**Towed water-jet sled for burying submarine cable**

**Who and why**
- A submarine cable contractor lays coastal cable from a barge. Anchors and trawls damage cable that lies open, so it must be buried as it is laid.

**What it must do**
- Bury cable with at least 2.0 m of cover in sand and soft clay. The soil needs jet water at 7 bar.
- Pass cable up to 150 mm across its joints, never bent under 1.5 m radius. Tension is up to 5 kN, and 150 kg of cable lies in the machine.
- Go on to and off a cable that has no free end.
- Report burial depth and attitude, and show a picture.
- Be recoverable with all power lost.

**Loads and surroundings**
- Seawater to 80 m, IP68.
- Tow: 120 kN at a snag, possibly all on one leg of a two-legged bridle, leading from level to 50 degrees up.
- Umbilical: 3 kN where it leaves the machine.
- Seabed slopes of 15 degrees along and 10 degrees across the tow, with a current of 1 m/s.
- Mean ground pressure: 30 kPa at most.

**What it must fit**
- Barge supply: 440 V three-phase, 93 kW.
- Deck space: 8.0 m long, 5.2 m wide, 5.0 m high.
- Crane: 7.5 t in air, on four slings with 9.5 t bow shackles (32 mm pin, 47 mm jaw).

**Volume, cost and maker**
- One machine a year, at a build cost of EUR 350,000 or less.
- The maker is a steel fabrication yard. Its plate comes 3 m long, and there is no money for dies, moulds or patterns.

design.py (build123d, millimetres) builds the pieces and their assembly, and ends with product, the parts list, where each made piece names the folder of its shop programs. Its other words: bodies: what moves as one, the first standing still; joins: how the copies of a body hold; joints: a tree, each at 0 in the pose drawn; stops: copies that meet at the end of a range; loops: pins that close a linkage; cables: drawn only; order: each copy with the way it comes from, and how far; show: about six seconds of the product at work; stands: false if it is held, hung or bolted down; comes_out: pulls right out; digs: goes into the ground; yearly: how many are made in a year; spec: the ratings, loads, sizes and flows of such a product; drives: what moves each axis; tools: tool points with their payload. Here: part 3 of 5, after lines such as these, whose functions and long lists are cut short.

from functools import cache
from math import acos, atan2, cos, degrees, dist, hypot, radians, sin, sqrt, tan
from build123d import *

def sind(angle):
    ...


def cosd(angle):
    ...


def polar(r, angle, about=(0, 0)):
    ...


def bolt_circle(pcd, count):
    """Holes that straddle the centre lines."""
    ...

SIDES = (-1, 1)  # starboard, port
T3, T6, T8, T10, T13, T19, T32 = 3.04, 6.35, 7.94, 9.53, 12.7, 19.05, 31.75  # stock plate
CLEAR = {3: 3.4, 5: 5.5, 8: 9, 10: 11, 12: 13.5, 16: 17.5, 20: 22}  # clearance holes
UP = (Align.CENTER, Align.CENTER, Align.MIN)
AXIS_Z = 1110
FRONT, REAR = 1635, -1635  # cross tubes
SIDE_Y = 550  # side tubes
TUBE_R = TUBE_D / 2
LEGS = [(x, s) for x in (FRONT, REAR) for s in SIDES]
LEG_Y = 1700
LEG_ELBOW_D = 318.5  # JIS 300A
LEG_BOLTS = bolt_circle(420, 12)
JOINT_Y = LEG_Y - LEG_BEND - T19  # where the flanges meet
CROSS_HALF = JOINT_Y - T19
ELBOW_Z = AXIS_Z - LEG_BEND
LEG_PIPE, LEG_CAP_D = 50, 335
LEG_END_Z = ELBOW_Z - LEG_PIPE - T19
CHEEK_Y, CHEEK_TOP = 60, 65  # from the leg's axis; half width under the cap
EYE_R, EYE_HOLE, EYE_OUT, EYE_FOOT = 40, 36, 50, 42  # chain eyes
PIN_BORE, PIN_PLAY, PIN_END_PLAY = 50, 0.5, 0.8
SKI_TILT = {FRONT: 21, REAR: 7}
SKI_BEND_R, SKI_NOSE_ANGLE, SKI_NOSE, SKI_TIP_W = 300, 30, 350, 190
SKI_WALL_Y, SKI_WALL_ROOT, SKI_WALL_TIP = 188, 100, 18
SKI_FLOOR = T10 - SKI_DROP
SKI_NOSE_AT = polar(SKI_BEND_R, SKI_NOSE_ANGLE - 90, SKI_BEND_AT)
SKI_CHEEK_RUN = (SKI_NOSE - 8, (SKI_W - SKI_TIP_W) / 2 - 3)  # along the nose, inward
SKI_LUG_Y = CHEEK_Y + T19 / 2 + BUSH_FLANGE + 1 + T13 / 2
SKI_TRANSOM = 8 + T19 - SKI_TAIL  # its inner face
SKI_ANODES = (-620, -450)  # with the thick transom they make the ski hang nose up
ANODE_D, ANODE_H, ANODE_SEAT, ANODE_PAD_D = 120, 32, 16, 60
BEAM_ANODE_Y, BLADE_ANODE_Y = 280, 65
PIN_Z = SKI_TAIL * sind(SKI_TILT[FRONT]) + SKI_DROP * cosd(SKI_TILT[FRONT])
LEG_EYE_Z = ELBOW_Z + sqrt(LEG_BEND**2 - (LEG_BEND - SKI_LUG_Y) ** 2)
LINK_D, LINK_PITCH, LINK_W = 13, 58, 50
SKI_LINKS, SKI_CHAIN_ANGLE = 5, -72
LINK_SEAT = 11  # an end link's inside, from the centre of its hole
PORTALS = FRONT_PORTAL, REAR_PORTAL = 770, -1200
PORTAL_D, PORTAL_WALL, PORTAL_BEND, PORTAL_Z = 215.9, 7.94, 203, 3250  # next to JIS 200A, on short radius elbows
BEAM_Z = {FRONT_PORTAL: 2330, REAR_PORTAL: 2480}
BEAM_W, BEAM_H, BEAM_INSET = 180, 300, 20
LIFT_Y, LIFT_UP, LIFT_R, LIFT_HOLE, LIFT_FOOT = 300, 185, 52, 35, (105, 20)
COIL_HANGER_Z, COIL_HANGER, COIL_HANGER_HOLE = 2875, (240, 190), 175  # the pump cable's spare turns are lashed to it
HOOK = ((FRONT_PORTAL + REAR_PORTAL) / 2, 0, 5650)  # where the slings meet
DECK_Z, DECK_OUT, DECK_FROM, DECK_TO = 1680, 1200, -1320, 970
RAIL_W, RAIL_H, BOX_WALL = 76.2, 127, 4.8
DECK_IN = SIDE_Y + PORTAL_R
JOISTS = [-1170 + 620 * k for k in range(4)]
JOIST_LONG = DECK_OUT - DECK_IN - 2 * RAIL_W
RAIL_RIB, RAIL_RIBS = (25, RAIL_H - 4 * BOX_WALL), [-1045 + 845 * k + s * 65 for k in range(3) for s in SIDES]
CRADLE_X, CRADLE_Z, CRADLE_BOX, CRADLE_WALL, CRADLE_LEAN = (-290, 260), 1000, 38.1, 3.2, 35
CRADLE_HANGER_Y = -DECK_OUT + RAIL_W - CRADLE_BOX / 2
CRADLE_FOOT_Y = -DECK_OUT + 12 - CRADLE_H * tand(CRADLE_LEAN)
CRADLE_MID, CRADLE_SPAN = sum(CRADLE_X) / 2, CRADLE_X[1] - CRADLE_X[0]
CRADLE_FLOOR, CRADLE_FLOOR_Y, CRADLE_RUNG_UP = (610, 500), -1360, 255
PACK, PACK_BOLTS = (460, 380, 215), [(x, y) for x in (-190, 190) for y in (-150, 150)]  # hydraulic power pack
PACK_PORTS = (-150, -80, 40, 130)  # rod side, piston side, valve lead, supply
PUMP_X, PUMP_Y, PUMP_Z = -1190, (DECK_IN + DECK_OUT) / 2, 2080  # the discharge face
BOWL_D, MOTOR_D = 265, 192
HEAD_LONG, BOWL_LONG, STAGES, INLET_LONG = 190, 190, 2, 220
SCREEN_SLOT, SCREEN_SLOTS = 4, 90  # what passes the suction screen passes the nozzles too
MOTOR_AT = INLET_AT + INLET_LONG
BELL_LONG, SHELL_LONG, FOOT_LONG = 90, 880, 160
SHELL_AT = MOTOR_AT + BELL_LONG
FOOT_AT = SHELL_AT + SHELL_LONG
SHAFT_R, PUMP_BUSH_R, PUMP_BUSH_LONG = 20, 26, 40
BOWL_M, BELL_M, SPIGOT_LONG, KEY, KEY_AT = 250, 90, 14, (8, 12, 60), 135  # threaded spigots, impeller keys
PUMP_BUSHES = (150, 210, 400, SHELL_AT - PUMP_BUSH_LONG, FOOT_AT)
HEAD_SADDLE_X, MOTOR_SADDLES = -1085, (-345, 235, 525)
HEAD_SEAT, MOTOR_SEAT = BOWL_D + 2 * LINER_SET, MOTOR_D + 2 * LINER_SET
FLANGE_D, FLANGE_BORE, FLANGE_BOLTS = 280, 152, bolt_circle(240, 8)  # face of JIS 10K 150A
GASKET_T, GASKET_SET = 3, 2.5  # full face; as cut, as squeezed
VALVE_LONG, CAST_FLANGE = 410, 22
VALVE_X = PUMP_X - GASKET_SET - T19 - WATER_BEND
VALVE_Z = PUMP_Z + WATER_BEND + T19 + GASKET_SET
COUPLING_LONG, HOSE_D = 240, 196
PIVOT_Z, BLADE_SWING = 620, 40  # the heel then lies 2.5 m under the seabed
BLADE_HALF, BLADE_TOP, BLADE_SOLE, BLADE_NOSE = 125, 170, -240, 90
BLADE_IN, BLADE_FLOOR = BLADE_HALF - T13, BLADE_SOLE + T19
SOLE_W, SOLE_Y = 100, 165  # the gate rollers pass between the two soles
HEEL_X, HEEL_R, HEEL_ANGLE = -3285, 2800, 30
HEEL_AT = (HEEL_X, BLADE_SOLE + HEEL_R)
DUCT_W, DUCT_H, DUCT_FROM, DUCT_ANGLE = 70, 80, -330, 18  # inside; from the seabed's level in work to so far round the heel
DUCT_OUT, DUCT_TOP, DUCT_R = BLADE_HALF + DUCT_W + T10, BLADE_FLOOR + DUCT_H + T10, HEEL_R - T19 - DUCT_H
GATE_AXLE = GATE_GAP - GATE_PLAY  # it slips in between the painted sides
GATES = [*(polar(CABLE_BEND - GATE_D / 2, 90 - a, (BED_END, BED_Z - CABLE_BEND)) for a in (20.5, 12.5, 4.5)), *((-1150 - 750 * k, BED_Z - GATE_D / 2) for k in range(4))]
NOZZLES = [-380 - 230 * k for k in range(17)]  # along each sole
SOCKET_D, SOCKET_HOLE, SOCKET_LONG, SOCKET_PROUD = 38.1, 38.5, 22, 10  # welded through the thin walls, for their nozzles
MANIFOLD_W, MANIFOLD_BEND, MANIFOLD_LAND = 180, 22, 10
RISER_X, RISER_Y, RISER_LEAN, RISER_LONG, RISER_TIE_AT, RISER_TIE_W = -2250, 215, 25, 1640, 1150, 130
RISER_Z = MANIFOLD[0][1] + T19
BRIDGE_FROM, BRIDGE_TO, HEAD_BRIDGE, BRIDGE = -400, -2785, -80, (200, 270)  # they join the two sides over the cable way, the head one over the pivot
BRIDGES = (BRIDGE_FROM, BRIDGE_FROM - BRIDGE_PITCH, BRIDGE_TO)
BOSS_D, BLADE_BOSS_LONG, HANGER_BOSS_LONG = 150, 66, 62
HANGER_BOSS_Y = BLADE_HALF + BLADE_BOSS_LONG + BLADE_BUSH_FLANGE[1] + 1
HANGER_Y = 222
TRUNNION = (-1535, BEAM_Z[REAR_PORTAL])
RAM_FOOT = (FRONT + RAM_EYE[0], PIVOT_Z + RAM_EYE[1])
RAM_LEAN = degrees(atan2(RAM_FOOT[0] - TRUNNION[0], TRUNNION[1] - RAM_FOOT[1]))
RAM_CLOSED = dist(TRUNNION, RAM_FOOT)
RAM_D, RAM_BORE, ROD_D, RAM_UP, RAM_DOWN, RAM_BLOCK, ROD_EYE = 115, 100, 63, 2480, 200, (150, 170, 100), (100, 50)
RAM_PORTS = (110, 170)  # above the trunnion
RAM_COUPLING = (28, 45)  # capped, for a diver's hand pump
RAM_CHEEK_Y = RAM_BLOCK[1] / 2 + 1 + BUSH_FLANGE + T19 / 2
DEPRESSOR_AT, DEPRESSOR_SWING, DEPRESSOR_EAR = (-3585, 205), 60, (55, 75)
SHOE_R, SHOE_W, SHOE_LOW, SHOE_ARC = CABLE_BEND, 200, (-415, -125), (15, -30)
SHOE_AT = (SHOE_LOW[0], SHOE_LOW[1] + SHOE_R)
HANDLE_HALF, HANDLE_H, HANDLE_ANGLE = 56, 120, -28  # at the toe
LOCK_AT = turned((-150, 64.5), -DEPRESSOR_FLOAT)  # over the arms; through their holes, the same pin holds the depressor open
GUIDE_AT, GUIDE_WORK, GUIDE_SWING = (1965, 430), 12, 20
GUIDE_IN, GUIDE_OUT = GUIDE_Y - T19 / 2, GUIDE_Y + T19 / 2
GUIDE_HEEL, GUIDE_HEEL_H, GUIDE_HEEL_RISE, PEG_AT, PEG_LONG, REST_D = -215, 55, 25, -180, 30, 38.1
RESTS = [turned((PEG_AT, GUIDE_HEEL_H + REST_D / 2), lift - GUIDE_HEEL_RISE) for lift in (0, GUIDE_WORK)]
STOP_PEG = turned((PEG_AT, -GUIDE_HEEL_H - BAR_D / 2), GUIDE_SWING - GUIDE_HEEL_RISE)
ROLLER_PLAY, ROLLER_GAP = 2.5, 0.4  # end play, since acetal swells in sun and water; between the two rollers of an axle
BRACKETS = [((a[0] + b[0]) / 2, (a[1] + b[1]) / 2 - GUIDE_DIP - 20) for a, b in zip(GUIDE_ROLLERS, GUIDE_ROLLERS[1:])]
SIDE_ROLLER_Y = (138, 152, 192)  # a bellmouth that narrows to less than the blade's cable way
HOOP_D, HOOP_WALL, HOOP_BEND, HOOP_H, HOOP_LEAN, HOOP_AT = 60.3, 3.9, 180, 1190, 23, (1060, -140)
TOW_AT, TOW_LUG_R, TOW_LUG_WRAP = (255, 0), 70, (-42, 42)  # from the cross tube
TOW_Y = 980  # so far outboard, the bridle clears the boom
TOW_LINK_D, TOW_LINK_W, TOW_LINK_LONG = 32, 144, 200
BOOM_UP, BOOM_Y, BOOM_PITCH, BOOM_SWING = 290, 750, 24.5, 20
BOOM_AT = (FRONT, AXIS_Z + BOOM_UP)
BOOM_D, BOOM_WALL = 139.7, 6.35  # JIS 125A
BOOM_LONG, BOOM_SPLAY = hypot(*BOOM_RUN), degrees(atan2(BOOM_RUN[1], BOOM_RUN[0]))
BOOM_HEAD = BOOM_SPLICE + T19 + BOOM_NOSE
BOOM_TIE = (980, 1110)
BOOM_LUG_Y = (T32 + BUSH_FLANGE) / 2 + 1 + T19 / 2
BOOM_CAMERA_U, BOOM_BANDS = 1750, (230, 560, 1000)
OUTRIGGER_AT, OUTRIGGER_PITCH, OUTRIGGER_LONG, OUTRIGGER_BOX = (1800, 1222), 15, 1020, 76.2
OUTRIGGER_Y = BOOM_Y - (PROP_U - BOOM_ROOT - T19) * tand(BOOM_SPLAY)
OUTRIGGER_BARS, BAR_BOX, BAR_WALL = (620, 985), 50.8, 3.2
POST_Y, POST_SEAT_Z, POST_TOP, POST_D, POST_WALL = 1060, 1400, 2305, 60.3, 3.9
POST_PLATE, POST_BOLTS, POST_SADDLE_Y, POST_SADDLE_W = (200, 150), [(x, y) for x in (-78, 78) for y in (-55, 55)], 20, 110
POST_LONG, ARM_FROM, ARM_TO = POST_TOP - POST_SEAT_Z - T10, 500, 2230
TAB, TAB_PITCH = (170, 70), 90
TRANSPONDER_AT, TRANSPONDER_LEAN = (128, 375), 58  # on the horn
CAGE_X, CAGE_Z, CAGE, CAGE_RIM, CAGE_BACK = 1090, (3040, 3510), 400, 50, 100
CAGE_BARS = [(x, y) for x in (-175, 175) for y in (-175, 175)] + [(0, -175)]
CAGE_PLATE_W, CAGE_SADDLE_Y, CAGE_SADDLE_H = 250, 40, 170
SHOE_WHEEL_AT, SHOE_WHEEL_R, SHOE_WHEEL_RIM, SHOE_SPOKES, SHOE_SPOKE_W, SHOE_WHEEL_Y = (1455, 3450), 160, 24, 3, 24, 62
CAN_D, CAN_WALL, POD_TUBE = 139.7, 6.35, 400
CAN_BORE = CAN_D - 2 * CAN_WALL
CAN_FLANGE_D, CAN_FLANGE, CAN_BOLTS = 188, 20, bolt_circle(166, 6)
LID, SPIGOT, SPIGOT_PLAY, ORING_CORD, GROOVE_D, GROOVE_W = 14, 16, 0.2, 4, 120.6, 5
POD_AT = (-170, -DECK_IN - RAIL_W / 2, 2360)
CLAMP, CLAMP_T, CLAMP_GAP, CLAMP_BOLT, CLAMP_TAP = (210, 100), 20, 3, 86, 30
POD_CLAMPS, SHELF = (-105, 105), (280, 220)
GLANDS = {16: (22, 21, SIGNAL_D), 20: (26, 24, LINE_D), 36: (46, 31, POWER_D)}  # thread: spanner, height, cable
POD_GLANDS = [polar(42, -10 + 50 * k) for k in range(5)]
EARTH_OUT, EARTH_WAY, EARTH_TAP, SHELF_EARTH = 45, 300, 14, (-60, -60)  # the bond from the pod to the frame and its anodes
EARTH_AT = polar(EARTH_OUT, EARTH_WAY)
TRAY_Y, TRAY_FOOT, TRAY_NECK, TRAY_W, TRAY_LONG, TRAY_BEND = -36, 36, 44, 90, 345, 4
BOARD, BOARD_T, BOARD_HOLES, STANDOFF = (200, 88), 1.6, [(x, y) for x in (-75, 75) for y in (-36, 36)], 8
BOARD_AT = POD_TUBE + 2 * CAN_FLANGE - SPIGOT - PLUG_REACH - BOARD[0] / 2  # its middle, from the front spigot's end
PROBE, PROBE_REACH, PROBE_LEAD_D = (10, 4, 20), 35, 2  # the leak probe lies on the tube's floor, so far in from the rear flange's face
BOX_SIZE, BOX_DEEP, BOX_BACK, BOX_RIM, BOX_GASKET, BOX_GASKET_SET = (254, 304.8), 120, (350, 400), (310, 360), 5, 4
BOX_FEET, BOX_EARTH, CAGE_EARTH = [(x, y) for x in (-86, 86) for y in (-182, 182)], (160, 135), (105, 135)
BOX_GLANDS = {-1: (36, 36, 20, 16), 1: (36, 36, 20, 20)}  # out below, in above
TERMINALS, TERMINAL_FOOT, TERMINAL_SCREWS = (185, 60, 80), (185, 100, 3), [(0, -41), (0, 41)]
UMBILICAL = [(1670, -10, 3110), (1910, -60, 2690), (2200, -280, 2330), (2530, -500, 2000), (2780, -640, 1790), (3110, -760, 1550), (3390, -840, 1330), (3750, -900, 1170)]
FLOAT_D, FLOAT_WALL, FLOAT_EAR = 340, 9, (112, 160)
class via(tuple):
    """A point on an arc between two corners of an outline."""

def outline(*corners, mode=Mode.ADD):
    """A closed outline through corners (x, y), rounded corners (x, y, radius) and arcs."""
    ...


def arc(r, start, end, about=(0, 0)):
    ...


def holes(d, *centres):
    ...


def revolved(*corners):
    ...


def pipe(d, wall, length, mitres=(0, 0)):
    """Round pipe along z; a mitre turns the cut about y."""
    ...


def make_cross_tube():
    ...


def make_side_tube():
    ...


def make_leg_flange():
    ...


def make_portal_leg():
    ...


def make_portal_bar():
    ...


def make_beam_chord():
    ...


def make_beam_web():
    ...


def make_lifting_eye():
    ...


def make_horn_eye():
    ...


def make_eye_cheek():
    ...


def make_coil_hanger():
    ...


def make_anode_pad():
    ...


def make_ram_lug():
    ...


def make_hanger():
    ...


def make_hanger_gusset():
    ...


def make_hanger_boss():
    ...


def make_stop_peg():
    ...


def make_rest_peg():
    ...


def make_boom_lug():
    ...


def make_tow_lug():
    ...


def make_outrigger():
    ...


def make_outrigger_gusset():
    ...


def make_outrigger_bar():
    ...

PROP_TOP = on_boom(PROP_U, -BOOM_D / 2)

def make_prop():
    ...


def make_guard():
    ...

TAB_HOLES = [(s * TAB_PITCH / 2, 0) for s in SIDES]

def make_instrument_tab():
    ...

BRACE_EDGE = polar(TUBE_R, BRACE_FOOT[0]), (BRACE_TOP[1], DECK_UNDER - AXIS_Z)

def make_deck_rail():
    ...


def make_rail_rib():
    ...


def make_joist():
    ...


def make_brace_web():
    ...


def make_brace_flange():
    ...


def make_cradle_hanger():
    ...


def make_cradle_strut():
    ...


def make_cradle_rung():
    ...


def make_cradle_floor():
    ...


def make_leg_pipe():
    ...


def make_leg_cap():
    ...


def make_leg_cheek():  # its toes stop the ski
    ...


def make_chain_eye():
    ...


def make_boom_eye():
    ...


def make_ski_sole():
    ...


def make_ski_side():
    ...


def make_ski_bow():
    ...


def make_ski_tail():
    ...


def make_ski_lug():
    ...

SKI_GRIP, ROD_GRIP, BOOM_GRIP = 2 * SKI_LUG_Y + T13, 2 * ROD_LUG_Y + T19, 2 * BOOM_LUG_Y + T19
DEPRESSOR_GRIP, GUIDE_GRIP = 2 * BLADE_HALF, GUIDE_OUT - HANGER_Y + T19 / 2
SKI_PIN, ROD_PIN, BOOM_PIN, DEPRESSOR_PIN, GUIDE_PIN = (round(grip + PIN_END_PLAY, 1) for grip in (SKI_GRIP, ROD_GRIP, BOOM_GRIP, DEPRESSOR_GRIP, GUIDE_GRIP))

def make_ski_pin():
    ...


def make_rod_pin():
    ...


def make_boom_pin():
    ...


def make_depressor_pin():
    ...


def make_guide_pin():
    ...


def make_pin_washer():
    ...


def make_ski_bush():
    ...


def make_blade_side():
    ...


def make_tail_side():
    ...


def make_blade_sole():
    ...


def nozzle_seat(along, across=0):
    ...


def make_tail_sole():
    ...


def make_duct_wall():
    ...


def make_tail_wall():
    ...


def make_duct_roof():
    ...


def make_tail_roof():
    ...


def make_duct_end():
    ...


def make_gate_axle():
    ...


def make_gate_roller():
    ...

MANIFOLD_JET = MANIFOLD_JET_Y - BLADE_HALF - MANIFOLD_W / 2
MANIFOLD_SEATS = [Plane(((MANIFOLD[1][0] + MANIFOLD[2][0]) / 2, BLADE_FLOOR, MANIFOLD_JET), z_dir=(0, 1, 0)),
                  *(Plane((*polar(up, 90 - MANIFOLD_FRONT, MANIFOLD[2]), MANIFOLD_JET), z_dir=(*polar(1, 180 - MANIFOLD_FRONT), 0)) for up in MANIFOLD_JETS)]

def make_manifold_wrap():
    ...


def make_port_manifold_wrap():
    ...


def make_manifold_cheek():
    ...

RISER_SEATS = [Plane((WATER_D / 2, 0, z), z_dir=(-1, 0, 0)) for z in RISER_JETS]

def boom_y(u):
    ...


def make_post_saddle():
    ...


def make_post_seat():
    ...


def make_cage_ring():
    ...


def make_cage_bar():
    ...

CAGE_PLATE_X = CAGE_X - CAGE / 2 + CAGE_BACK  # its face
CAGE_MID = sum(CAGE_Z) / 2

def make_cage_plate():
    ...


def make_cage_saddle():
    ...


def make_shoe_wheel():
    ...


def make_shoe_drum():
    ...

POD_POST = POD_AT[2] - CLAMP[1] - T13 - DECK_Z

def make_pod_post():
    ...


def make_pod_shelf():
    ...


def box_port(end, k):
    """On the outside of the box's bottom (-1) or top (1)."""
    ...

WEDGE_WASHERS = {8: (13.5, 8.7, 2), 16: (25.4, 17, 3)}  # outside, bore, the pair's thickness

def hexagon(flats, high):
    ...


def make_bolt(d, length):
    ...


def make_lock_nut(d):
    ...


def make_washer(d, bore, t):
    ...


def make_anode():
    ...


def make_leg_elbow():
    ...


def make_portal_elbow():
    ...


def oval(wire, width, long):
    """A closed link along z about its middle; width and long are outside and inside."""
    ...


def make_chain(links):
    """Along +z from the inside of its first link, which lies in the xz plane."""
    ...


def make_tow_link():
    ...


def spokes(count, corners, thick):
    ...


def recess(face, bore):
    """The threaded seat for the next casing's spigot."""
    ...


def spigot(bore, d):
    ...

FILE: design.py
def make_pump_head():
    r = BOWL_D / 2
    with BuildPart() as head:
        add(revolved((FLANGE_BORE / 2, 0), (FLANGE_D / 2, 0), (FLANGE_D / 2, 24), (98, 24), (98, 55), (r, 75), (r, 160), (150, 160), (150, HEAD_LONG), *recess(HEAD_LONG, 118), (118, 130), (FLANGE_BORE / 2, 55)))
        add(revolved((0, 110), (38, 140), (38, HEAD_LONG), (PUMP_BUSH_R, HEAD_LONG), (PUMP_BUSH_R, 145), (0, 145)))
        add(spokes(3, [(32, 150), (124, 150), (124, 172), (32, 172)], 10))
        with BuildSketch():
            with Locations(*FLANGE_BOLTS):
                Circle(10)
        extrude(amount=24, mode=Mode.SUBTRACT)
        with Locations(*((*at, 150) for at in bolt_circle(283, 12))):  # heads of the bowl screws
            Cylinder(7, 10, align=UP)
    return head.part


def make_pump_bowl():
    r = BOWL_D / 2
    with BuildPart() as bowl:
        add(revolved(*spigot(90, BOWL_M), (r, 0), (r, BOWL_LONG - 4), (r - 4, BOWL_LONG), *recess(BOWL_LONG, 68.3), (68.3, 165), (118, 140), (118, 25), (90, 0)))
        add(revolved((PUMP_BUSH_R, 20), (40, 20), (92, 70), (92, 90), (PUMP_BUSH_R, 90)))
        add(spokes(7, [(36, 25), (124, 25), (124, 80), (36, 80)], 6))
    return bowl.part


def make_impeller():
    with BuildPart() as impeller:
        add(revolved((SHAFT_R, 94), (100, 94), (100, 101), (55, 108), (30, 135), (30, 175), (SHAFT_R, 175)))
        add(revolved((100, 122), (100, 129), (68, 152), (68, 186), (61, 186), (61, 148)))
        with BuildSketch(Plane.XY.offset(97), mode=Mode.PRIVATE) as vanes:
            with PolarLocations(0, 5):
                outline((42, 0), via((58, 38)), (45, 88), (50, 85), via((63, 38)), (47, 0))
        add(extrude(vanes.sketch, amount=60, mode=Mode.PRIVATE) & revolved((30, 97), (100, 97), (100, 125), (64, 150), (30, 150)))
        with Locations((SHAFT_R, 0, KEY_AT)):
            Box(*KEY[:2], BOWL_LONG, mode=Mode.SUBTRACT)
    return impeller.part


def make_pump_inlet():
    with BuildPart() as inlet:
        add(revolved(*spigot(68.3, BOWL_M), (140, 0), (140, 26), (110, 26), (110, INLET_LONG - 26), (116, INLET_LONG - 26), (116, INLET_LONG), (BELL_M / 2, INLET_LONG), (BELL_M / 2, INLET_LONG - 16), (98, INLET_LONG - 16), (98, 30), (68.3, 16)))
        with Locations((0, 0, INLET_LONG / 2)):
            Box(130, 300, 140, mode=Mode.SUBTRACT)
            Box(300, 130, 140, mode=Mode.SUBTRACT)
    return inlet.part


def make_suction_screen():
    with BuildPart() as screen:
        add(revolved((110, 26), (112, 26), (112, INLET_LONG - 26), (110, INLET_LONG - 26)))
        with Locations((0, 0, 72), (0, 0, 148)):
            with PolarLocations(111, SCREEN_SLOTS):
                Box(10, SCREEN_SLOT, 62, mode=Mode.SUBTRACT)
    return screen.part


def make_pump_shaft():  # with its keys and its coupling sleeve
    with BuildPart() as shaft:
        add(revolved((0, PUMP_BUSHES[0]), (SHAFT_R, PUMP_BUSHES[0]), (SHAFT_R, MOTOR_AT - 120), (32, MOTOR_AT - 120), (32, MOTOR_AT - 20), (SHAFT_R, MOTOR_AT - 20), (SHAFT_R, MOTOR_AT - 70), (0, MOTOR_AT - 70)))
        with Locations(*((SHAFT_R, 0, HEAD_LONG + k * BOWL_LONG + KEY_AT) for k in range(STAGES))):
            Box(*KEY)
    return shaft.part


def make_pump_bush():
    return pipe(2 * PUMP_BUSH_R, PUMP_BUSH_R - SHAFT_R - 0.05, PUMP_BUSH_LONG)


def make_motor_bell():
    r = MOTOR_D / 2
    return revolved(*spigot(34, BELL_M), (r, 0), (r, BELL_LONG), (r - 6, BELL_LONG), (r - 6, BELL_LONG + 12), (r - 12, BELL_LONG + 12), (r - 12, BELL_LONG), (PUMP_BUSH_R, BELL_LONG), (PUMP_BUSH_R, 40), (34, 40))


def make_mechanical_seal():
    b = SHAFT_R + 0.05
    return revolved((b, 2), (34, 2), (34, 14), (29, 14), (29, 20), (31, 20), (31, 24), (27, 24), (27, 34), (31, 34), (31, 39), (b, 39))


def make_motor_shell():
    return pipe(MOTOR_D, 6, SHELL_LONG)


def make_motor_stator():
    r = MOTOR_D / 2 - 6
    return revolved((56, 15, 8), (80, 15, 8), (80, 70), (r, 70), (r, SHELL_LONG - 70), (80, SHELL_LONG - 70), (80, SHELL_LONG - 15, 8), (56, SHELL_LONG - 15, 8), (56, SHELL_LONG - 70), (48, SHELL_LONG - 70), (48, 70), (56, 70))


def make_motor_rotor():
    return revolved((0, MOTOR_AT - 70), (SHAFT_R, MOTOR_AT - 70), (SHAFT_R, SHELL_AT + 60), (47, SHELL_AT + 60), (47, FOOT_AT - 60), (SHAFT_R, FOOT_AT - 60),
                    (SHAFT_R, FOOT_AT + 50.2), (62, FOOT_AT + 50.2), (62, FOOT_AT + 70), (0, FOOT_AT + 70))


def make_motor_foot():
    r = MOTOR_D / 2
    return revolved((PUMP_BUSH_R, 0), (r - 12, 0), (r - 12, -12), (r - 6, -12), (r - 6, 0), (r, 0), (r, FOOT_LONG, 20), (24, FOOT_LONG), (20, FOOT_LONG + 40), (0, FOOT_LONG + 40), (0, 100), (70, 100), (70, 50), (PUMP_BUSH_R, 50))


def make_thrust_bearing():
    with BuildPart() as bearing:
        add(revolved((22, 85), (70, 85), (70, 100), (22, 100)))
        add(spokes(6, [(30, 70.1), (62, 70.1), (62, 86), (30, 86)], 24))
    return bearing.part


def make_check_valve():
    f, bore, mid = FLANGE_D / 2, FLANGE_BORE / 2, VALVE_LONG / 2
    with BuildPart() as valve:
        add(revolved((0, 0), (f, 0), (f, CAST_FLANGE), (90, CAST_FLANGE), (90, 80), via((148, mid)), (90, VALVE_LONG - 80), (90, VALVE_LONG - CAST_FLANGE), (f, VALVE_LONG - CAST_FLANGE), (f, VALVE_LONG), (0, VALVE_LONG)))
        bonnet = Plane.YZ.shift_origin((0, 0, mid))
        add(bonnet * revolved((0, 0), (92, 0), (92, 170), (120, 170), (120, 188), (118, 189), (120, 190), (120, 208), (60, 216), (0, 216)))
        with BuildSketch(bonnet.offset(205)):
            with Locations(*bolt_circle(208, 8)):
                RegularPolygon(9, 6, major_radius=False)
        extrude(amount=14)
        add(revolved((0, 0), (bore, 0), (bore, 100), via((132, mid)), (bore, VALVE_LONG - 100), (bore, VALVE_LONG), (0, VALVE_LONG)), mode=Mode.SUBTRACT)
        add(bonnet * revolved((0, 0), (78, 0), (78, 189), (0, 189)), mode=Mode.SUBTRACT)
        with BuildSketch(Plane.XY, Plane.XY.offset(VALVE_LONG - CAST_FLANGE)):
            with Locations(*FLANGE_BOLTS):
                Circle(CLEAR[20] / 2)
        extrude(amount=CAST_FLANGE, mode=Mode.SUBTRACT)
    return valve.part


def make_hose_coupling():  # with the ferrule that is swaged over the hose's end
    f, stem, r = FLANGE_D / 2, FLANGE_BORE / 2 - 6, HOSE_D / 2 + 2
    with BuildPart() as coupling:
        add(revolved((stem, 0), (f, 0), (f, CAST_FLANGE), (86, CAST_FLANGE), (86, 100), (r, 105), (r, 145), (r - 2, 150), (r, 155), (r, 190), (r - 2, 195), (r, 200), (r, COUPLING_LONG), (stem, COUPLING_LONG)))
        with BuildSketch():
            with Locations(*FLANGE_BOLTS):
                Circle(CLEAR[20] / 2)
        extrude(amount=CAST_FLANGE, mode=Mode.SUBTRACT)
    return coupling.part


# ---------------------------------------------------------------- bought: hydraulics

def make_ram_barrel():
    """Along z from its trunnions, with the counterbalance valve on its back."""
    r, gland = RAM_D / 2, ROD_D / 2 + 0.05
    with BuildPart() as barrel:
        add(revolved((0, -RAM_DOWN), (r + 8, -RAM_DOWN), (r + 8, 70 - RAM_DOWN), (r, 75 - RAM_DOWN), (r, RAM_UP, 30), (0, RAM_UP)))
        Box(*RAM_BLOCK)
        with BuildSketch(Plane.XZ):
            Circle(PIN_BORE / 2 - 0.05)
        extrude(amount=RAM_CHEEK_Y + T19, both=True)
        with Locations((-r - 20, 0, sum(RAM_PORTS) / 2)):
            Box(70, 80, 120)
        with BuildSketch(Plane.YZ.offset(-r - 55)):
            with Locations(*((0, z) for z in RAM_PORTS)):
                Circle(RAM_COUPLING[0] / 2)
        extrude(amount=-RAM_COUPLING[1])
        with BuildSketch(Plane.XY.offset(RAM_PORTS[1])):  # oil pipe to the piston side
            with Locations(polar(r + 5, 150)):
                Circle(8)
        extrude(amount=RAM_UP - RAM_PORTS[1] - 60)
        add(revolved((0, -RAM_DOWN), (gland, -RAM_DOWN), (gland, 80 - RAM_DOWN), (RAM_BORE / 2, 80 - RAM_DOWN), (RAM_BORE / 2, RAM_UP - 40), (0, RAM_UP - 40)), mode=Mode.SUBTRACT)
    return barrel.part


def make_ram_rod():
    """Along z from its eye."""
    top = RAM_CLOSED + RAM_UP - 45
    with BuildPart() as rod:
        add(revolved((0, 38), (ROD_EYE[1] / 2 - 1, 38), (ROD_EYE[1] / 2 - 1, 75), (ROD_D / 2, 85), (ROD_D / 2, top - 90), (RAM_BORE / 2 - 0.05, top - 90), (RAM_BORE / 2 - 0.05, top), (0, top)))
        with BuildSketch(Plane.XZ):
            Circle(ROD_EYE[0] / 2)
            holes(PIN_BORE, (0, 0))
        extrude(amount=ROD_EYE[1] / 2, both=True)
    return rod.part


def make_power_pack():
    with BuildPart() as pack:
        with BuildSketch():
            RectangleRounded(*PACK[:2], 20)
        extrude(amount=PACK[2] - 14)
        with BuildSketch(Plane.XY.offset(PACK[2] - 14)):  # lid
            RectangleRounded(PACK[0] + 16, PACK[1] + 16, 28)
        extrude(amount=14)
        with BuildSketch(Plane.XZ.offset(-PACK[1] / 2)):  # ports and sockets
            with Locations(*((x, PACK[2] / 2) for x in PACK_PORTS)):
                RegularPolygon(16, 6, major_radius=False)
        extrude(amount=-30)
        with Locations(*((*at, 0) for at in PACK_BOLTS)):
            Cylinder(6, 22, align=UP, mode=Mode.SUBTRACT)
    return pack.part


# ---------------------------------------------------------------- bought: instruments and rigging

FOOT = (120, 36)
SONAR_AXIS, CAMERA_AXIS, LAMP_AXIS, TRANSPONDER_AXIS, BEACON_AXIS, TILT_AXIS = 45, 65, 55, 120, 50, 45  # above their feet
SONAR_BACK, CAMERA_BACK, LAMP_BACK, TILT_BACK = -200, -85, -65, -65  # where their leads enter


def instrument(axis, *section):
    """A round housing along x on a foot with two M8 threads."""
    with BuildPart() as part:
        Box(*FOOT, axis, align=UP)
        add(Plane((0, 0, axis), z_dir=(1, 0, 0)) * revolved(*section))
        with Locations(*TAB_HOLES):
            Cylinder(4, 16, align=UP, mode=Mode.SUBTRACT)
    return part.part


def make_sonar():
    return instrument(SONAR_AXIS, (0, SONAR_BACK), (14, SONAR_BACK), (14, SONAR_BACK + 25), (25, SONAR_BACK + 25), (25, 150), (34, 160), (34, 240), (42, 245), (42, 300, 10), (0, 300))


def make_camera():
    return instrument(CAMERA_AXIS, (0, CAMERA_BACK), (48, CAMERA_BACK, 8), (48, 55), (55, 55), (55, 85), (40, 85), via((22, 100)), (0, 105))


def make_lamp():
    return instrument(LAMP_AXIS, (0, LAMP_BACK), (32, LAMP_BACK, 8), (32, 20), (48, 45), (48, 70), (42, 70), (42, 66), (0, 66))


def make_transponder():
    return instrument(TRANSPONDER_AXIS, (0, -285), (58, -285, 10), (58, 70), (52, 72), (52, 95), (58, 97), (58, 120), (32, 125), (32, 200, 20), (0, 200))


def make_beacon():
    return instrument(BEACON_AXIS, (0, -70), (40, -70), (40, 0), (30, 5), (30, 65), (36, 65), (36, 120, 12), (0, 120))


def make_tilt_sensor():
    return instrument(TILT_AXIS, (0, TILT_BACK), (30, TILT_BACK, 5), (30, -TILT_BACK, 5), (0, -TILT_BACK))


def make_depth_sensor():
    with BuildPart() as sensor:
        add(hexagon(22, 10))
        add(revolved((0, -12), (8, -12), (8, 5), (10.5, 5), (10.5, 45, 3), (0, 45)))
    return sensor.part


def make_leak_probe():
    """Along z, its soft back bedded on the pod's bore."""
    with BuildPart() as probe:
        with BuildSketch():
            Rectangle(*PROBE[:2], align=(Align.CENTER, Align.MIN))
            with Locations((0, CAN_BORE / 2)):
                Circle(CAN_BORE / 2, mode=Mode.INTERSECT)
        extrude(amount=PROBE[2])
    return probe.part


def make_terminal_block():
    """On its earthed foot; each cable's cores go into a socket of their own."""
    with BuildPart() as block:
        Box(*TERMINAL_FOOT, align=UP)
        Box(*TERMINALS, align=UP)
        with Locations(*((*at, TERMINAL_FOOT[2]) for at in TERMINAL_SCREWS)):
            Hole(CLEAR[5] / 2)
        for end, threads in BOX_GLANDS.items():
            for k, thread in enumerate(threads):
                with Locations(box_port(end, k).offset((TERMINALS[1] - BOX_SIZE[1]) / 2)):
                    Cylinder(GLANDS[thread][2] / 2 + 0.5, 30, mode=Mode.SUBTRACT)
    return block.part


def make_float():
    r = FLOAT_D / 2
    with BuildPart() as ball:
        Sphere(r)
        with BuildSketch(Plane.XZ):
            with Locations(*((s * FLOAT_EAR[0], FLOAT_EAR[1]) for s in SIDES)):
                Circle(42)
                Circle(14, mode=Mode.SUBTRACT)
        extrude(amount=12, both=True)
        Sphere(r - FLOAT_WALL, mode=Mode.SUBTRACT)
    return ball.part


def make_chain_block():
    """Hangs down from the inside of its top ring."""
    with BuildPart() as block:
        add(Location((0, 0, -LINK_PITCH * 0.75), (0, 0, 90)) * oval(LINK_D, LINK_W, 1.5 * LINK_PITCH))
        with Locations((0, 0, -200)):
            Cylinder(12, 110, align=UP)
        add(Plane((0, -50, -260), z_dir=(0, 1, 0)) * revolved((0, 0), (55, 0, 15), (55, 25), (70, 25), (70, 75), (55, 75), (55, 100, 15), (0, 100)))
        with Locations((0, 0, -740)):  # load chain
            Cylinder(7, 420, align=UP)
        with BuildSketch(Plane.XZ):  # hook
            outline((-14, -740), (-14, -795), *arc(42, 125, 380, (0, -835)), *arc(22, 380, 100, (0, -835)), (14, -795), (14, -740))
        extrude(amount=9, both=True)
    return block.part


# ---------------------------------------------------------------- places

X, Y, Z = Vector(1, 0, 0), Vector(0, 1, 0), Vector(0, 0, 1)


def aim(origin, z_dir, x_dir=None):
    return Location(Plane(origin, x_dir=x_dir, z_dir=z_dir))


def lengthwise(at, y, angle=0):
    """A plate that stands in the direction of tow, its origin at (x, z)."""
    return aim((at[0], y, at[1]), -Y, (cosd(angle), 0, sind(angle)))


def crosswise(x, y, z, s=1):
    """A plate that stands across the sled, its own x toward side s."""
    return aim((x, y, z), s * X, s * Y)


def pitched(at, angle, y=0):
    """A frame at (x, z) whose x is raised by angle."""
    return Location((at[0], y, at[1]), (0, -angle, 0))


def athwart(at, y, s=1):
    """A round piece from y toward side s."""
    return aim((at[0], y, at[1]), s * Y, X)


def over(z):
    return aim((0, 0, z), -Z, X)


BLADE = pitched((FRONT, PIVOT_Z), 0)
DEPRESSOR = BLADE * pitched(DEPRESSOR_AT, 0)
GUIDE = pitched(GUIDE_AT, 0)
BOOM = pitched(BOOM_AT, BOOM_PITCH)
OUTRIGGER = pitched(OUTRIGGER_AT, OUTRIGGER_PITCH)
RAM = pitched(TRUNNION, RAM_LEAN)
SKIS = [pitched((x, PIN_Z), SKI_TILT[x], s * LEG_Y) for x, s in LEGS]
PUMPS = [aim((PUMP_X, s * PUMP_Y, PUMP_Z), X, Y) for s in SIDES]
LEG_FLANGES = [athwart((x, AXIS_Z), s * JOINT_Y, s) for x, s in LEGS]
POSTS = [Pos(x, s * POST_Y, POST_SEAT_Z) for x, s in LEGS]
PACK_PLACE = Pos(CRADLE_MID, CRADLE_FLOOR_Y, CRADLE_Z)
POD = aim(POD_AT, X, Y)
BOX = crosswise(CAGE_PLATE_X + T19, 0, CAGE_MID)
BOX_FACE = BOX * Pos(0, 0, BOX_DEEP + T19)
CAN_ENDS = [POD * aim((0, 0, s * POD_TUBE / 2), s * Z, s * X) for s in SIDES]
LIDS = [end * Pos(0, 0, CAN_FLANGE) for end in CAN_ENDS]
TRAY = LIDS[1] * aim((0, TRAY_Y, -SPIGOT), Y, -Z)
BOARD_PLACE = TRAY * Pos(BOARD_AT, 0, T3 + STANDOFF)
PROBE_PLACE = POD * Pos(0, -CAN_BORE / 2, PROBE_REACH - CAN_FLANGE - POD_TUBE / 2)
CLAMP_PLACES = [POD * Pos(0, 0, z) for z in POD_CLAMPS]
SHELF_PLACE = Pos(*POD_AT[:2], DECK_Z + POD_POST)
LIFT_EYES = [(x, s * LIFT_Y, PORTAL_Z + LIFT_UP) for x in PORTALS for s in SIDES]
SHACKLES = [Location(at, (0, degrees(atan2(HOOK[0] - at[0], HOOK[2] - at[2])), 0)) for at in LIFT_EYES]
SADDLES = [(x, d, s) for s in SIDES for x, d in [(HEAD_SADDLE_X, HEAD_SEAT), *((x, MOTOR_SEAT) for x in MOTOR_SADDLES)]]
BRACES = [crosswise(x + T10 / 2, s * SIDE_Y, AXIS_Z, s) for s in SIDES for x in (JOISTS[0], JOISTS[-1])]
BRACE_SLOPE = degrees(atan2(BRACE_EDGE[1][1] - BRACE_EDGE[0][1], BRACE_EDGE[1][0] - BRACE_EDGE[0][0]))
BRACE_FLANGE = aim((*polar(T10 / 2, BRACE_SLOPE - 90, [(a + b) / 2 for a, b in zip(*BRACE_EDGE)]), 0), (*polar(1, BRACE_SLOPE - 90), 0), (*polar(1, BRACE_SLOPE), 0))
SKI_BOW_ANGLE = degrees(atan2(SKI_CHEEK_RUN[1], SKI_CHEEK_RUN[0]))
SKI_BOWS = [pitched(SKI_NOSE_AT, SKI_NOSE_ANGLE) * Location((T8 / 2 * sind(SKI_BOW_ANGLE), s * SKI_WALL_Y, 0), (0, 0, -s * SKI_BOW_ANGLE)) * Rot(90, 0, 0) for s in SIDES]
LEG_EYES = [((x + LEG_ELBOW_D / 2, LEG_EYE_Z), s * (LEG_Y - SKI_LUG_Y)) for x, s in LEGS]
SKI_CHAINS = [aim((x + EYE_OUT, y, z), (cosd(SKI_CHAIN_ANGLE), 0, sind(SKI_CHAIN_ANGLE)), Y) * Pos(0, 0, LINK_SEAT) for (x, z), y in LEG_EYES]
SIDE_ROLLERS = [GUIDE * Pos(x, s * y, z + T19 / 2) for (x, z), y in zip(BRACKETS, SIDE_ROLLER_Y) for s in SIDES]
REST_PEGS = [GUIDE * athwart(RESTS[0], s * (HANGER_Y + T19 / 2), s) for s in SIDES]
TOW_POINTS = [(FRONT + TOW_AT[0], s * TOW_Y, AXIS_Z + TOW_AT[1]) for s in SIDES]
BOOM_EYE = BOOM * lengthwise((BOOM_HEAD + T19, 0), 0)
# Under the rear portal's beam and on the blade, for the loose chain that holds the blade up while hands are under it
# The lower one stands across, behind the rod pin, whose washer and bolt come out past it
BLADE_EYES = [lengthwise((REAR_PORTAL, BEAM_Z[REAR_PORTAL] + BEAM_INSET - (BEAM_H + T10) / 2), BLADE_HALF - T13 / 2, -90),
              aim((RAM_FOOT[0] - BRIDGE[0] / 2 + 15, 92, PIVOT_Z + BLADE_TOP + T19), X, Z)]
DUCT_Y = (BLADE_HALF + DUCT_OUT) / 2
DUCT_ENDS = [BLADE * pitched(HEEL_AT, -angle, s * DUCT_Y) * crosswise(x, 0, T10 / 2 - DUCT_R - DUCT_H / 2)
             for angle, x in ((0, DUCT_FROM - HEEL_X + T10 / 2), (DUCT_ANGLE, -T10 / 2)) for s in SIDES]
WRAPS = [BLADE * lengthwise((0, 0), s * (BLADE_HALF + MANIFOLD_W / 2)) for s in SIDES]
HANDLE = DEPRESSOR * pitched(polar(SHOE_R - T6, HANDLE_ANGLE - 90, SHOE_AT), HANDLE_ANGLE) * Rot(0, 0, 90)
BLOCK_EYE = BOOM * lengthwise((sum(BOOM_TIE) / 2, -T13 / 2), 0, -90)
BLOCK_PLACE = Pos((BLOCK_EYE * Pos(EYE_OUT, 0)).position - LINK_SEAT * Z)
LOCK = DEPRESSOR * athwart(LOCK_AT, -BLADE_HALF)
HOOP = GUIDE * pitched(HOOP_AT, -HOOP_LEAN) * Rot(0, 0, 90)
ANODE_PADS = [*(ski * Pos(x, 0, SKI_FLOOR) for ski in SKIS for x in SKI_ANODES),
              *(Pos(x, s * BEAM_ANODE_Y, BEAM_Z[x] + (BEAM_H + T10) / 2 - BEAM_INSET) for x in PORTALS for s in SIDES),
              *(BLADE * Pos(BRIDGES[1], s * BLADE_ANODE_Y, BLADE_TOP + T19) for s in SIDES)]
EARTH_LUGS = [LIDS[0] * Location((*EARTH_AT, LID), (0, 0, EARTH_WAY)), SHELF_PLACE * aim((*SHELF_EARTH, 0), -Z, -X),
              BOX * aim((*BOX_EARTH, -T19), -Z, -Y), BOX * aim((*CAGE_EARTH, -T19 - T13), -Z, -Y)]
CLAMP_BOLTS = [place * aim((s * CLAMP_BOLT, CLAMP[1], 0), Y) for place in CLAMP_PLACES for s in SIDES]

GRIP = aim(UMBILICAL[0], (-0.25, 0.03, 1), X)


def on_valve(s, z):
    return Pos(VALVE_X, s * PUMP_Y, VALVE_Z + z)


def on_riser(s, z):
    return BLADE * pitched((RISER_X, RISER_Z), -RISER_LEAN, s * RISER_Y) * Pos(0, 0, z)


# Each nozzle from the face that it is screwed against, z inward, against the jet
SOLE_JETS = [[BLADE * Location(nozzle_seat(x, s * SOLE_Y)) * Rot(0, 0, -90 * s) for s in SIDES for k, x in enumerate(NOZZLES) if (k + (s > 0)) % 2 == slant] for slant in (0, 1)]
SOCKETS = [place * Pos(0, 0, -SOCKET_PROUD) for place in [*(wrap * Pos(0, 0, -(1 + s) * MANIFOLD_JET) * Location(seat) for wrap, s in zip(WRAPS, SIDES) for seat in MANIFOLD_SEATS),
                                                         *(on_riser(s, 0) * Location(seat) for s in SIDES for seat in RISER_SEATS)]]
JETS, SLANT_JETS = SOLE_JETS[0] + SOCKETS, SOLE_JETS[1]

# Each cable entry from the face that its seal lies on, by its thread; the first takes the depth sensor
ENTRIES = {size: [*(lid * Pos(*at, LID) for lid in LIDS for at in POD_GLANDS if size == 16),
                  *(BOX * Location(box_port(end, k)) for end, threads in BOX_GLANDS.items() for k, thread in enumerate(threads) if thread == size)] for size in GLANDS}

# Each water joint, from the face of its welded flange or valve toward the piece that is bolted to it
PUMP_JOINTS = [pump * Pos(0, 0, -GASKET_SET) for pump in PUMPS]
WATER_JOINTS = [place for s in SIDES for place in (on_valve(s, -GASKET_SET), on_valve(s, VALVE_LONG), on_riser(s, RISER_LONG + T19))]

# Each pin from under its head, and its length
PINS = {"Ski pin": ([athwart((x, PIN_Z), s * (LEG_Y + SKI_GRIP / 2), -s) for x, s in LEGS], SKI_PIN),
        "Rod pin": ([athwart(RAM_FOOT, -ROD_GRIP / 2)], ROD_PIN),
        "Boom pin": ([athwart(BOOM_AT, s * (BOOM_Y + BOOM_GRIP / 2), -s) for s in SIDES], BOOM_PIN),
        "Depressor pin": ([DEPRESSOR * athwart((0, 0), -DEPRESSOR_GRIP / 2)], DEPRESSOR_PIN),
        "Guide pin": ([athwart(GUIDE_AT, s * GUIDE_OUT, -s) for s in SIDES], GUIDE_PIN),
        "Tow pin": ([athwart((x, z), y + s * BOOM_GRIP / 2, -s) for (x, y, z), s in zip(TOW_POINTS, SIDES)], BOOM_PIN)}
PIN_ENDS = [place * Pos(0, 0, long) for places, long in PINS.values() for place in places]
BLADE_PINS = [athwart((FRONT, PIVOT_Z), s * (HANGER_BOSS_Y + HANGER_BOSS_LONG), -s) for s in SIDES]

# Each instrument from the face of its tab
SONARS = [aim((x, s * (ARM_TO + T8), POST_TOP + BAR_BOX / 2), s * Y, -Z) for x, s in LEGS]
CAMERAS = [OUTRIGGER * aim((800, -OUTRIGGER_Y - 22, -OUTRIGGER_BOX / 2 - TAB[0] / 2), -Y, -Z),
           BOOM * Location((BOOM_CAMERA_U, -boom_y(BOOM_CAMERA_U), -BOOM_D / 2 - TAB[1] / 2), (0, 0, BOOM_SPLAY)) * aim((0, -T8 / 2, 0), -Y, X)]
LAMP_PLACE = OUTRIGGER * aim((OUTRIGGER_BARS[1] + T8 / 2, 130, -BAR_BOX / 2 - TAB[0] / 2), X, -Z)
BEACON_PLACE = OUTRIGGER * aim((OUTRIGGER_BARS[1] + T8 / 2, -200, BAR_BOX / 2 + TAB[0] / 2), X, Z)
ON_TABS = [*SONARS, *CAMERAS, LAMP_PLACE, BEACON_PLACE]
TRANSPONDER_PLACE = lengthwise((FRONT_PORTAL + TRANSPONDER_AT[0], PORTAL_Z + TRANSPONDER_AT[1]), -LIFT_Y - T19 / 2, TRANSPONDER_LEAN)
TILT_PLACE = BLADE * Location((BRIDGES[0], 0, BLADE_TOP + T19), (0, 0, 180))


def spread(places, offsets, z=0):
    return [place * Pos(*at, z) for place in places for at in offsets]


def set_at(places, part, z=0):
    return [place * Pos(0, 0, z) * part for place in places]


if __name__ == "__main__":
    assembly = Compound(children=[
        *set_at([athwart((x, AXIS_Z), -CROSS_HALF) for x in (FRONT, REAR)], make_cross_tube()),  # Cross tube
        *set_at([aim((x, s * SIDE_Y, AXIS_Z), (-x, 0, 0), -s * Y) for x, s in LEGS], make_side_tube()),  # Side tube
        *set_at([place * Pos(0, 0, s * T19 / 2) for s in SIDES for place in LEG_FLANGES], make_leg_flange()),  # Leg flange
        *set_at([Pos(x, s * SIDE_Y, AXIS_Z) for x in PORTALS for s in SIDES], make_portal_leg()),  # Portal leg
        *set_at([aim((x, s * SIDE_Y, PORTAL_Z - PORTAL_BEND), Z, -s * Y) for x in PORTALS for s in SIDES], make_portal_elbow()),  # Portal elbow
        *set_at([athwart((x, PORTAL_Z), PORTAL_BEND - SIDE_Y) for x in PORTALS], make_portal_bar()),  # Portal bar
        *set_at([Pos(x, 0, BEAM_Z[x] + s * (BEAM_H / 2 - BEAM_INSET)) for x in PORTALS for s in SIDES], make_beam_chord()),  # Beam chord
        *set_at([crosswise(x + s * (BEAM_W + T10) / 2, 0, BEAM_Z[x]) for x in PORTALS for s in SIDES], make_beam_web()),  # Beam web
        lengthwise((FRONT_PORTAL, PORTAL_Z), -LIFT_Y) * make_horn_eye(),  # Horn eye-1
        *set_at([lengthwise((x, PORTAL_Z), y) for x, y, _ in LIFT_EYES[1:]], make_lifting_eye()),  # Lifting eye
        *set_at([lengthwise((x, z), y + s * (T19 + T10) / 2) for x, y, z in LIFT_EYES for s in SIDES], make_eye_cheek()),  # Eye cheek
        Pos(FRONT_PORTAL, -SIDE_Y, COIL_HANGER_Z) * make_coil_hanger(),  # Coil hanger-1
        *set_at([lengthwise(TRUNNION, s * (RAM_CHEEK_Y - T19)) for s in SIDES], make_ram_lug()),  # Ram lug
        *set_at([lengthwise((FRONT, AXIS_Z), s * HANGER_Y) for s in SIDES], make_hanger()),  # Hanger
        *set_at([crosswise(FRONT, s * (HANGER_Y + T19 / 2), AXIS_Z - TUBE_R, s) for s in SIDES], make_hanger_gusset()),  # Hanger gusset
        *set_at([athwart((FRONT, PIVOT_Z), s * HANGER_BOSS_Y, s) for s in SIDES], make_hanger_boss()),  # Hanger boss
        *set_at([GUIDE * athwart(STOP_PEG, s * (HANGER_Y + T19 / 2), s) for s in SIDES], make_stop_peg()),  # Stop peg
        *set_at(REST_PEGS, make_rest_peg()),  # Rest peg
        *set_at(REST_PEGS, make_bolt(20, 80), PEG_LONG),  # Rest bolt
        *set_at([place * over(-T19) for place in REST_PEGS], make_lock_nut(20)),  # Rest nut
        *set_at([lengthwise((FRONT, AXIS_Z), s * BOOM_Y + t * BOOM_LUG_Y) for s in SIDES for t in SIDES], make_boom_lug()),  # Boom lug
        *set_at([lengthwise((FRONT, AXIS_Z), s * TOW_Y + t * BOOM_LUG_Y) for s in SIDES for t in SIDES], make_tow_lug()),  # Tow lug
        *set_at([OUTRIGGER * aim((0, s * OUTRIGGER_Y, 0), X, Y) for s in SIDES], make_outrigger()),  # Outrigger
        *set_at([lengthwise((FRONT, AXIS_Z), s * OUTRIGGER_Y + t * (OUTRIGGER_BOX + T10) / 2) for s in SIDES for t in SIDES], make_outrigger_gusset()),  # Outrigger gusset
        *set_at([OUTRIGGER * athwart((x, 0), OUTRIGGER_BOX / 2 - OUTRIGGER_Y) for x in OUTRIGGER_BARS], make_outrigger_bar()),  # Outrigger bar
        *set_at([lengthwise(PROP_TOP, s * OUTRIGGER_Y) for s in SIDES], make_prop()),  # Prop
        *set_at([OUTRIGGER * aim((x, 0, -BAR_BOX / 2), -Z, Y) for x in OUTRIGGER_BARS], make_guard()),  # Guard
        *set_at([aim((DECK_FROM, s * y, DECK_Z - RAIL_H / 2), X, Y) for s in SIDES for y in (DECK_IN + RAIL_W / 2, DECK_OUT - RAIL_W / 2)], make_deck_rail()),  # Deck rail
        *set_at([crosswise(x, s * DECK_OUT, DECK_Z - RAIL_H / 2, s) for s in SIDES for x in RAIL_RIBS], make_rail_rib()),  # Rail rib
        *set_at([athwart((x, DECK_Z), s * PUMP_Y - JOIST_LONG / 2) for s in SIDES for x in JOISTS], make_joist()),  # Joist
        *set_at(BRACES, make_brace_web()),  # Brace web
        *set_at([place * BRACE_FLANGE for place in BRACES], make_brace_flange()),  # Brace flange
        *set_at([Pos(x, CRADLE_HANGER_Y, CRADLE_Z) for x in CRADLE_X], make_cradle_hanger()),  # Cradle hanger
        *set_at([Location((x, CRADLE_FOOT_Y, CRADLE_Z), (-CRADLE_LEAN, 0, 90)) for x in CRADLE_X], make_cradle_strut()),  # Cradle strut
        *set_at([Location((CRADLE_X[0] + CRADLE_BOX / 2, CRADLE_FOOT_Y, CRADLE_Z), (-CRADLE_LEAN, 0, 0)) * aim((0, 0, CRADLE_RUNG_UP / cosd(CRADLE_LEAN)), X, Y),
                 aim((CRADLE_X[0] + CRADLE_BOX / 2, CRADLE_FOOT_Y, CRADLE_Z - T10 - CRADLE_BOX / 2), X, Y)], make_cradle_rung()),  # Cradle rung
        PACK_PLACE * Pos(0, 0, -T10 / 2) * make_cradle_floor(),  # Cradle floor-1
        Pos(*POD_AT[:2], DECK_Z) * make_pod_post(),  # Pod post-1
        SHELF_PLACE * Pos(0, 0, T13 / 2) * make_pod_shelf(),  # Pod shelf-1
        *set_at([lengthwise((x, AXIS_Z), s * POST_Y + t * POST_SADDLE_Y) for x, s in LEGS for t in SIDES], make_post_saddle()),  # Post saddle
        *set_at(POSTS, make_post_seat(), -T19 / 2),  # Post seat
        *set_at([lengthwise((FRONT_PORTAL, PORTAL_Z), s * CAGE_SADDLE_Y) for s in SIDES], make_cage_saddle()),  # Cage saddle
        crosswise(CAGE_PLATE_X - T13 / 2, 0, CAGE_MID) * make_cage_plate(),  # Cage plate-1
        *set_at([Pos(CAGE_X, 0, z) for z in CAGE_Z], make_cage_ring()),  # Cage ring
        *set_at(spread([Pos(CAGE_X, 0, CAGE_Z[0])], CAGE_BARS, T13 / 2), make_cage_bar()),  # Cage bar
        *set_at([lengthwise(SHOE_WHEEL_AT, s * SHOE_WHEEL_Y) for s in SIDES], make_shoe_wheel()),  # Shoe wheel
        athwart(SHOE_WHEEL_AT, T13 / 2 - SHOE_WHEEL_Y) * make_shoe_drum(),  # Shoe drum-1
        *set_at(ON_TABS, make_instrument_tab(), -T8 / 2),  # Instrument tab

        *set_at([aim((x, s * LEG_Y, ELBOW_Z), Z, -s * Y) for x, s in LEGS], make_leg_elbow()),  # Leg elbow
        *set_at([Pos(x, s * LEG_Y, ELBOW_Z - LEG_PIPE) for x, s in LEGS], make_leg_pipe()),  # Leg pipe
        *set_at([Pos(x, s * LEG_Y, LEG_END_Z + T19 / 2) for x, s in LEGS], make_leg_cap()),  # Leg cap
        *set_at([lengthwise((x, PIN_Z), s * LEG_Y + t * CHEEK_Y) for x, s in LEGS for t in SIDES], make_leg_cheek()),  # Leg cheek
        *set_at([*(lengthwise(*at) for at in LEG_EYES), BLOCK_EYE, *BLADE_EYES], make_chain_eye()),  # Chain eye
        BOOM_EYE * make_boom_eye(),  # Boom eye-1
        *set_at([athwart((x, PIN_Z), s * LEG_Y + t * (CHEEK_Y + T19 / 2), -t) for x, s in LEGS for t in SIDES], make_ski_bush()),  # Ski bush
        *set_at(spread(LEG_FLANGES, LEG_BOLTS, T19), make_bolt(20, 70)),  # Leg bolt
        *set_at([place * over(0) for place in spread(LEG_FLANGES, LEG_BOLTS, -T19)], make_lock_nut(20)),  # Leg nut
        *set_at(SKI_CHAINS, make_chain(SKI_LINKS)),  # Ski chain
        *set_at(SKIS, make_ski_sole()),  # Ski sole
        *set_at([ski * lengthwise((0, 0), s * SKI_WALL_Y) for ski in SKIS for s in SIDES], make_ski_side()),  # Ski side
        *set_at([ski * bow for ski in SKIS for bow in SKI_BOWS], make_ski_bow()),  # Ski bow
        *set_at([ski * crosswise(SKI_TRANSOM - T19 / 2, 0, SKI_FLOOR) for ski in SKIS], make_ski_tail()),  # Ski tail
        *set_at([ski * lengthwise((0, 0), s * SKI_LUG_Y) for ski in SKIS for s in SIDES], make_ski_lug()),  # Ski lug
        *set_at(ANODE_PADS, make_anode_pad(), T19 / 2),  # Anode pad
        *set_at(ANODE_PADS, make_anode(), T19),  # Anode
        *set_at(ANODE_PADS, make_bolt(12, 30), T19 + ANODE_SEAT),  # Anode bolt

        *set_at(PINS["Ski pin"][0], make_ski_pin()),  # Ski pin
        *set_at(PINS["Rod pin"][0], make_rod_pin()),  # Rod pin
        *set_at(PINS["Boom pin"][0], make_boom_pin()),  # Boom pin
        *set_at(PINS["Depressor pin"][0], make_depressor_pin()),  # Depressor pin
        *set_at(PINS["Guide pin"][0], make_guide_pin()),  # Guide pin
        *set_at(PINS["Tow pin"][0], make_boom_pin()),  # Tow pin
        *set_at([Pos(*at) for at in TOW_POINTS], make_tow_link(), (PIN_BORE - TOW_LINK_LONG) / 2),  # Tow link
        *set_at(PIN_ENDS, make_pin_washer(), T10 / 2),  # Pin washer
        *set_at(PIN_ENDS, make_washer(*WEDGE_WASHERS[16]), T10),  # Wedge washer
        *set_at(PIN_ENDS, make_bolt(16, 30), T10 + WEDGE_WASHERS[16][2]),  # Pin bolt

        *set_at([BLADE * Pos(0, s * SOLE_Y, BLADE_SOLE + T19 / 2) for s in SIDES], make_blade_sole()),  # Blade sole
        *set_at([BLADE * Pos(0, s * SOLE_Y) for s in SIDES], make_tail_sole()),  # Tail sole
        *set_at([BLADE * lengthwise((0, 0), s * (BLADE_HALF - T13 / 2)) for s in SIDES], make_blade_side()),  # Blade side
        *set_at([BLADE * lengthwise((0, 0), s * (BLADE_HALF - T13 / 2)) for s in SIDES], make_tail_side()),  # Tail side
        *set_at([BLADE * lengthwise((0, 0), s * (DUCT_OUT - T10 / 2)) for s in SIDES], make_duct_wall()),  # Duct wall
        *set_at([BLADE * lengthwise((0, 0), s * (DUCT_OUT - T10 / 2)) for s in SIDES], make_tail_wall()),  # Tail wall
        *set_at([BLADE * Pos((DUCT_FROM + HEEL_X) / 2, s * DUCT_Y, DUCT_TOP - T10 / 2) for s in SIDES], make_duct_roof()),  # Duct roof
        *set_at([BLADE * Pos(0, s * DUCT_Y) for s in SIDES], make_tail_roof()),  # Tail roof
        *set_at(DUCT_ENDS, make_duct_end()),  # Duct end
        *set_at([BLADE * athwart(at, -GATE_AXLE / 2) for at in GATES], make_gate_axle()),  # Gate axle
        *set_at([BLADE * athwart(at, ROLLER_PLAY / 2 - BLADE_IN) for at in GATES], make_gate_roller()),  # Gate roller
        *set_at([BLADE * athwart(at, s * BLADE_HALF, s) for s in SIDES for at in GATES], make_bolt(16, 40)),  # Gate bolt
        WRAPS[0] * make_manifold_wrap(),  # Manifold wrap-1
        WRAPS[1] * make_port_manifold_wrap(),  # Port manifold wrap-1
        *set_at([BLADE * lengthwise((0, 0), s * (BLADE_HALF + MANIFOLD_W + T19 / 2)) for s in SIDES], make_manifold_cheek()),  # Manifold cheek
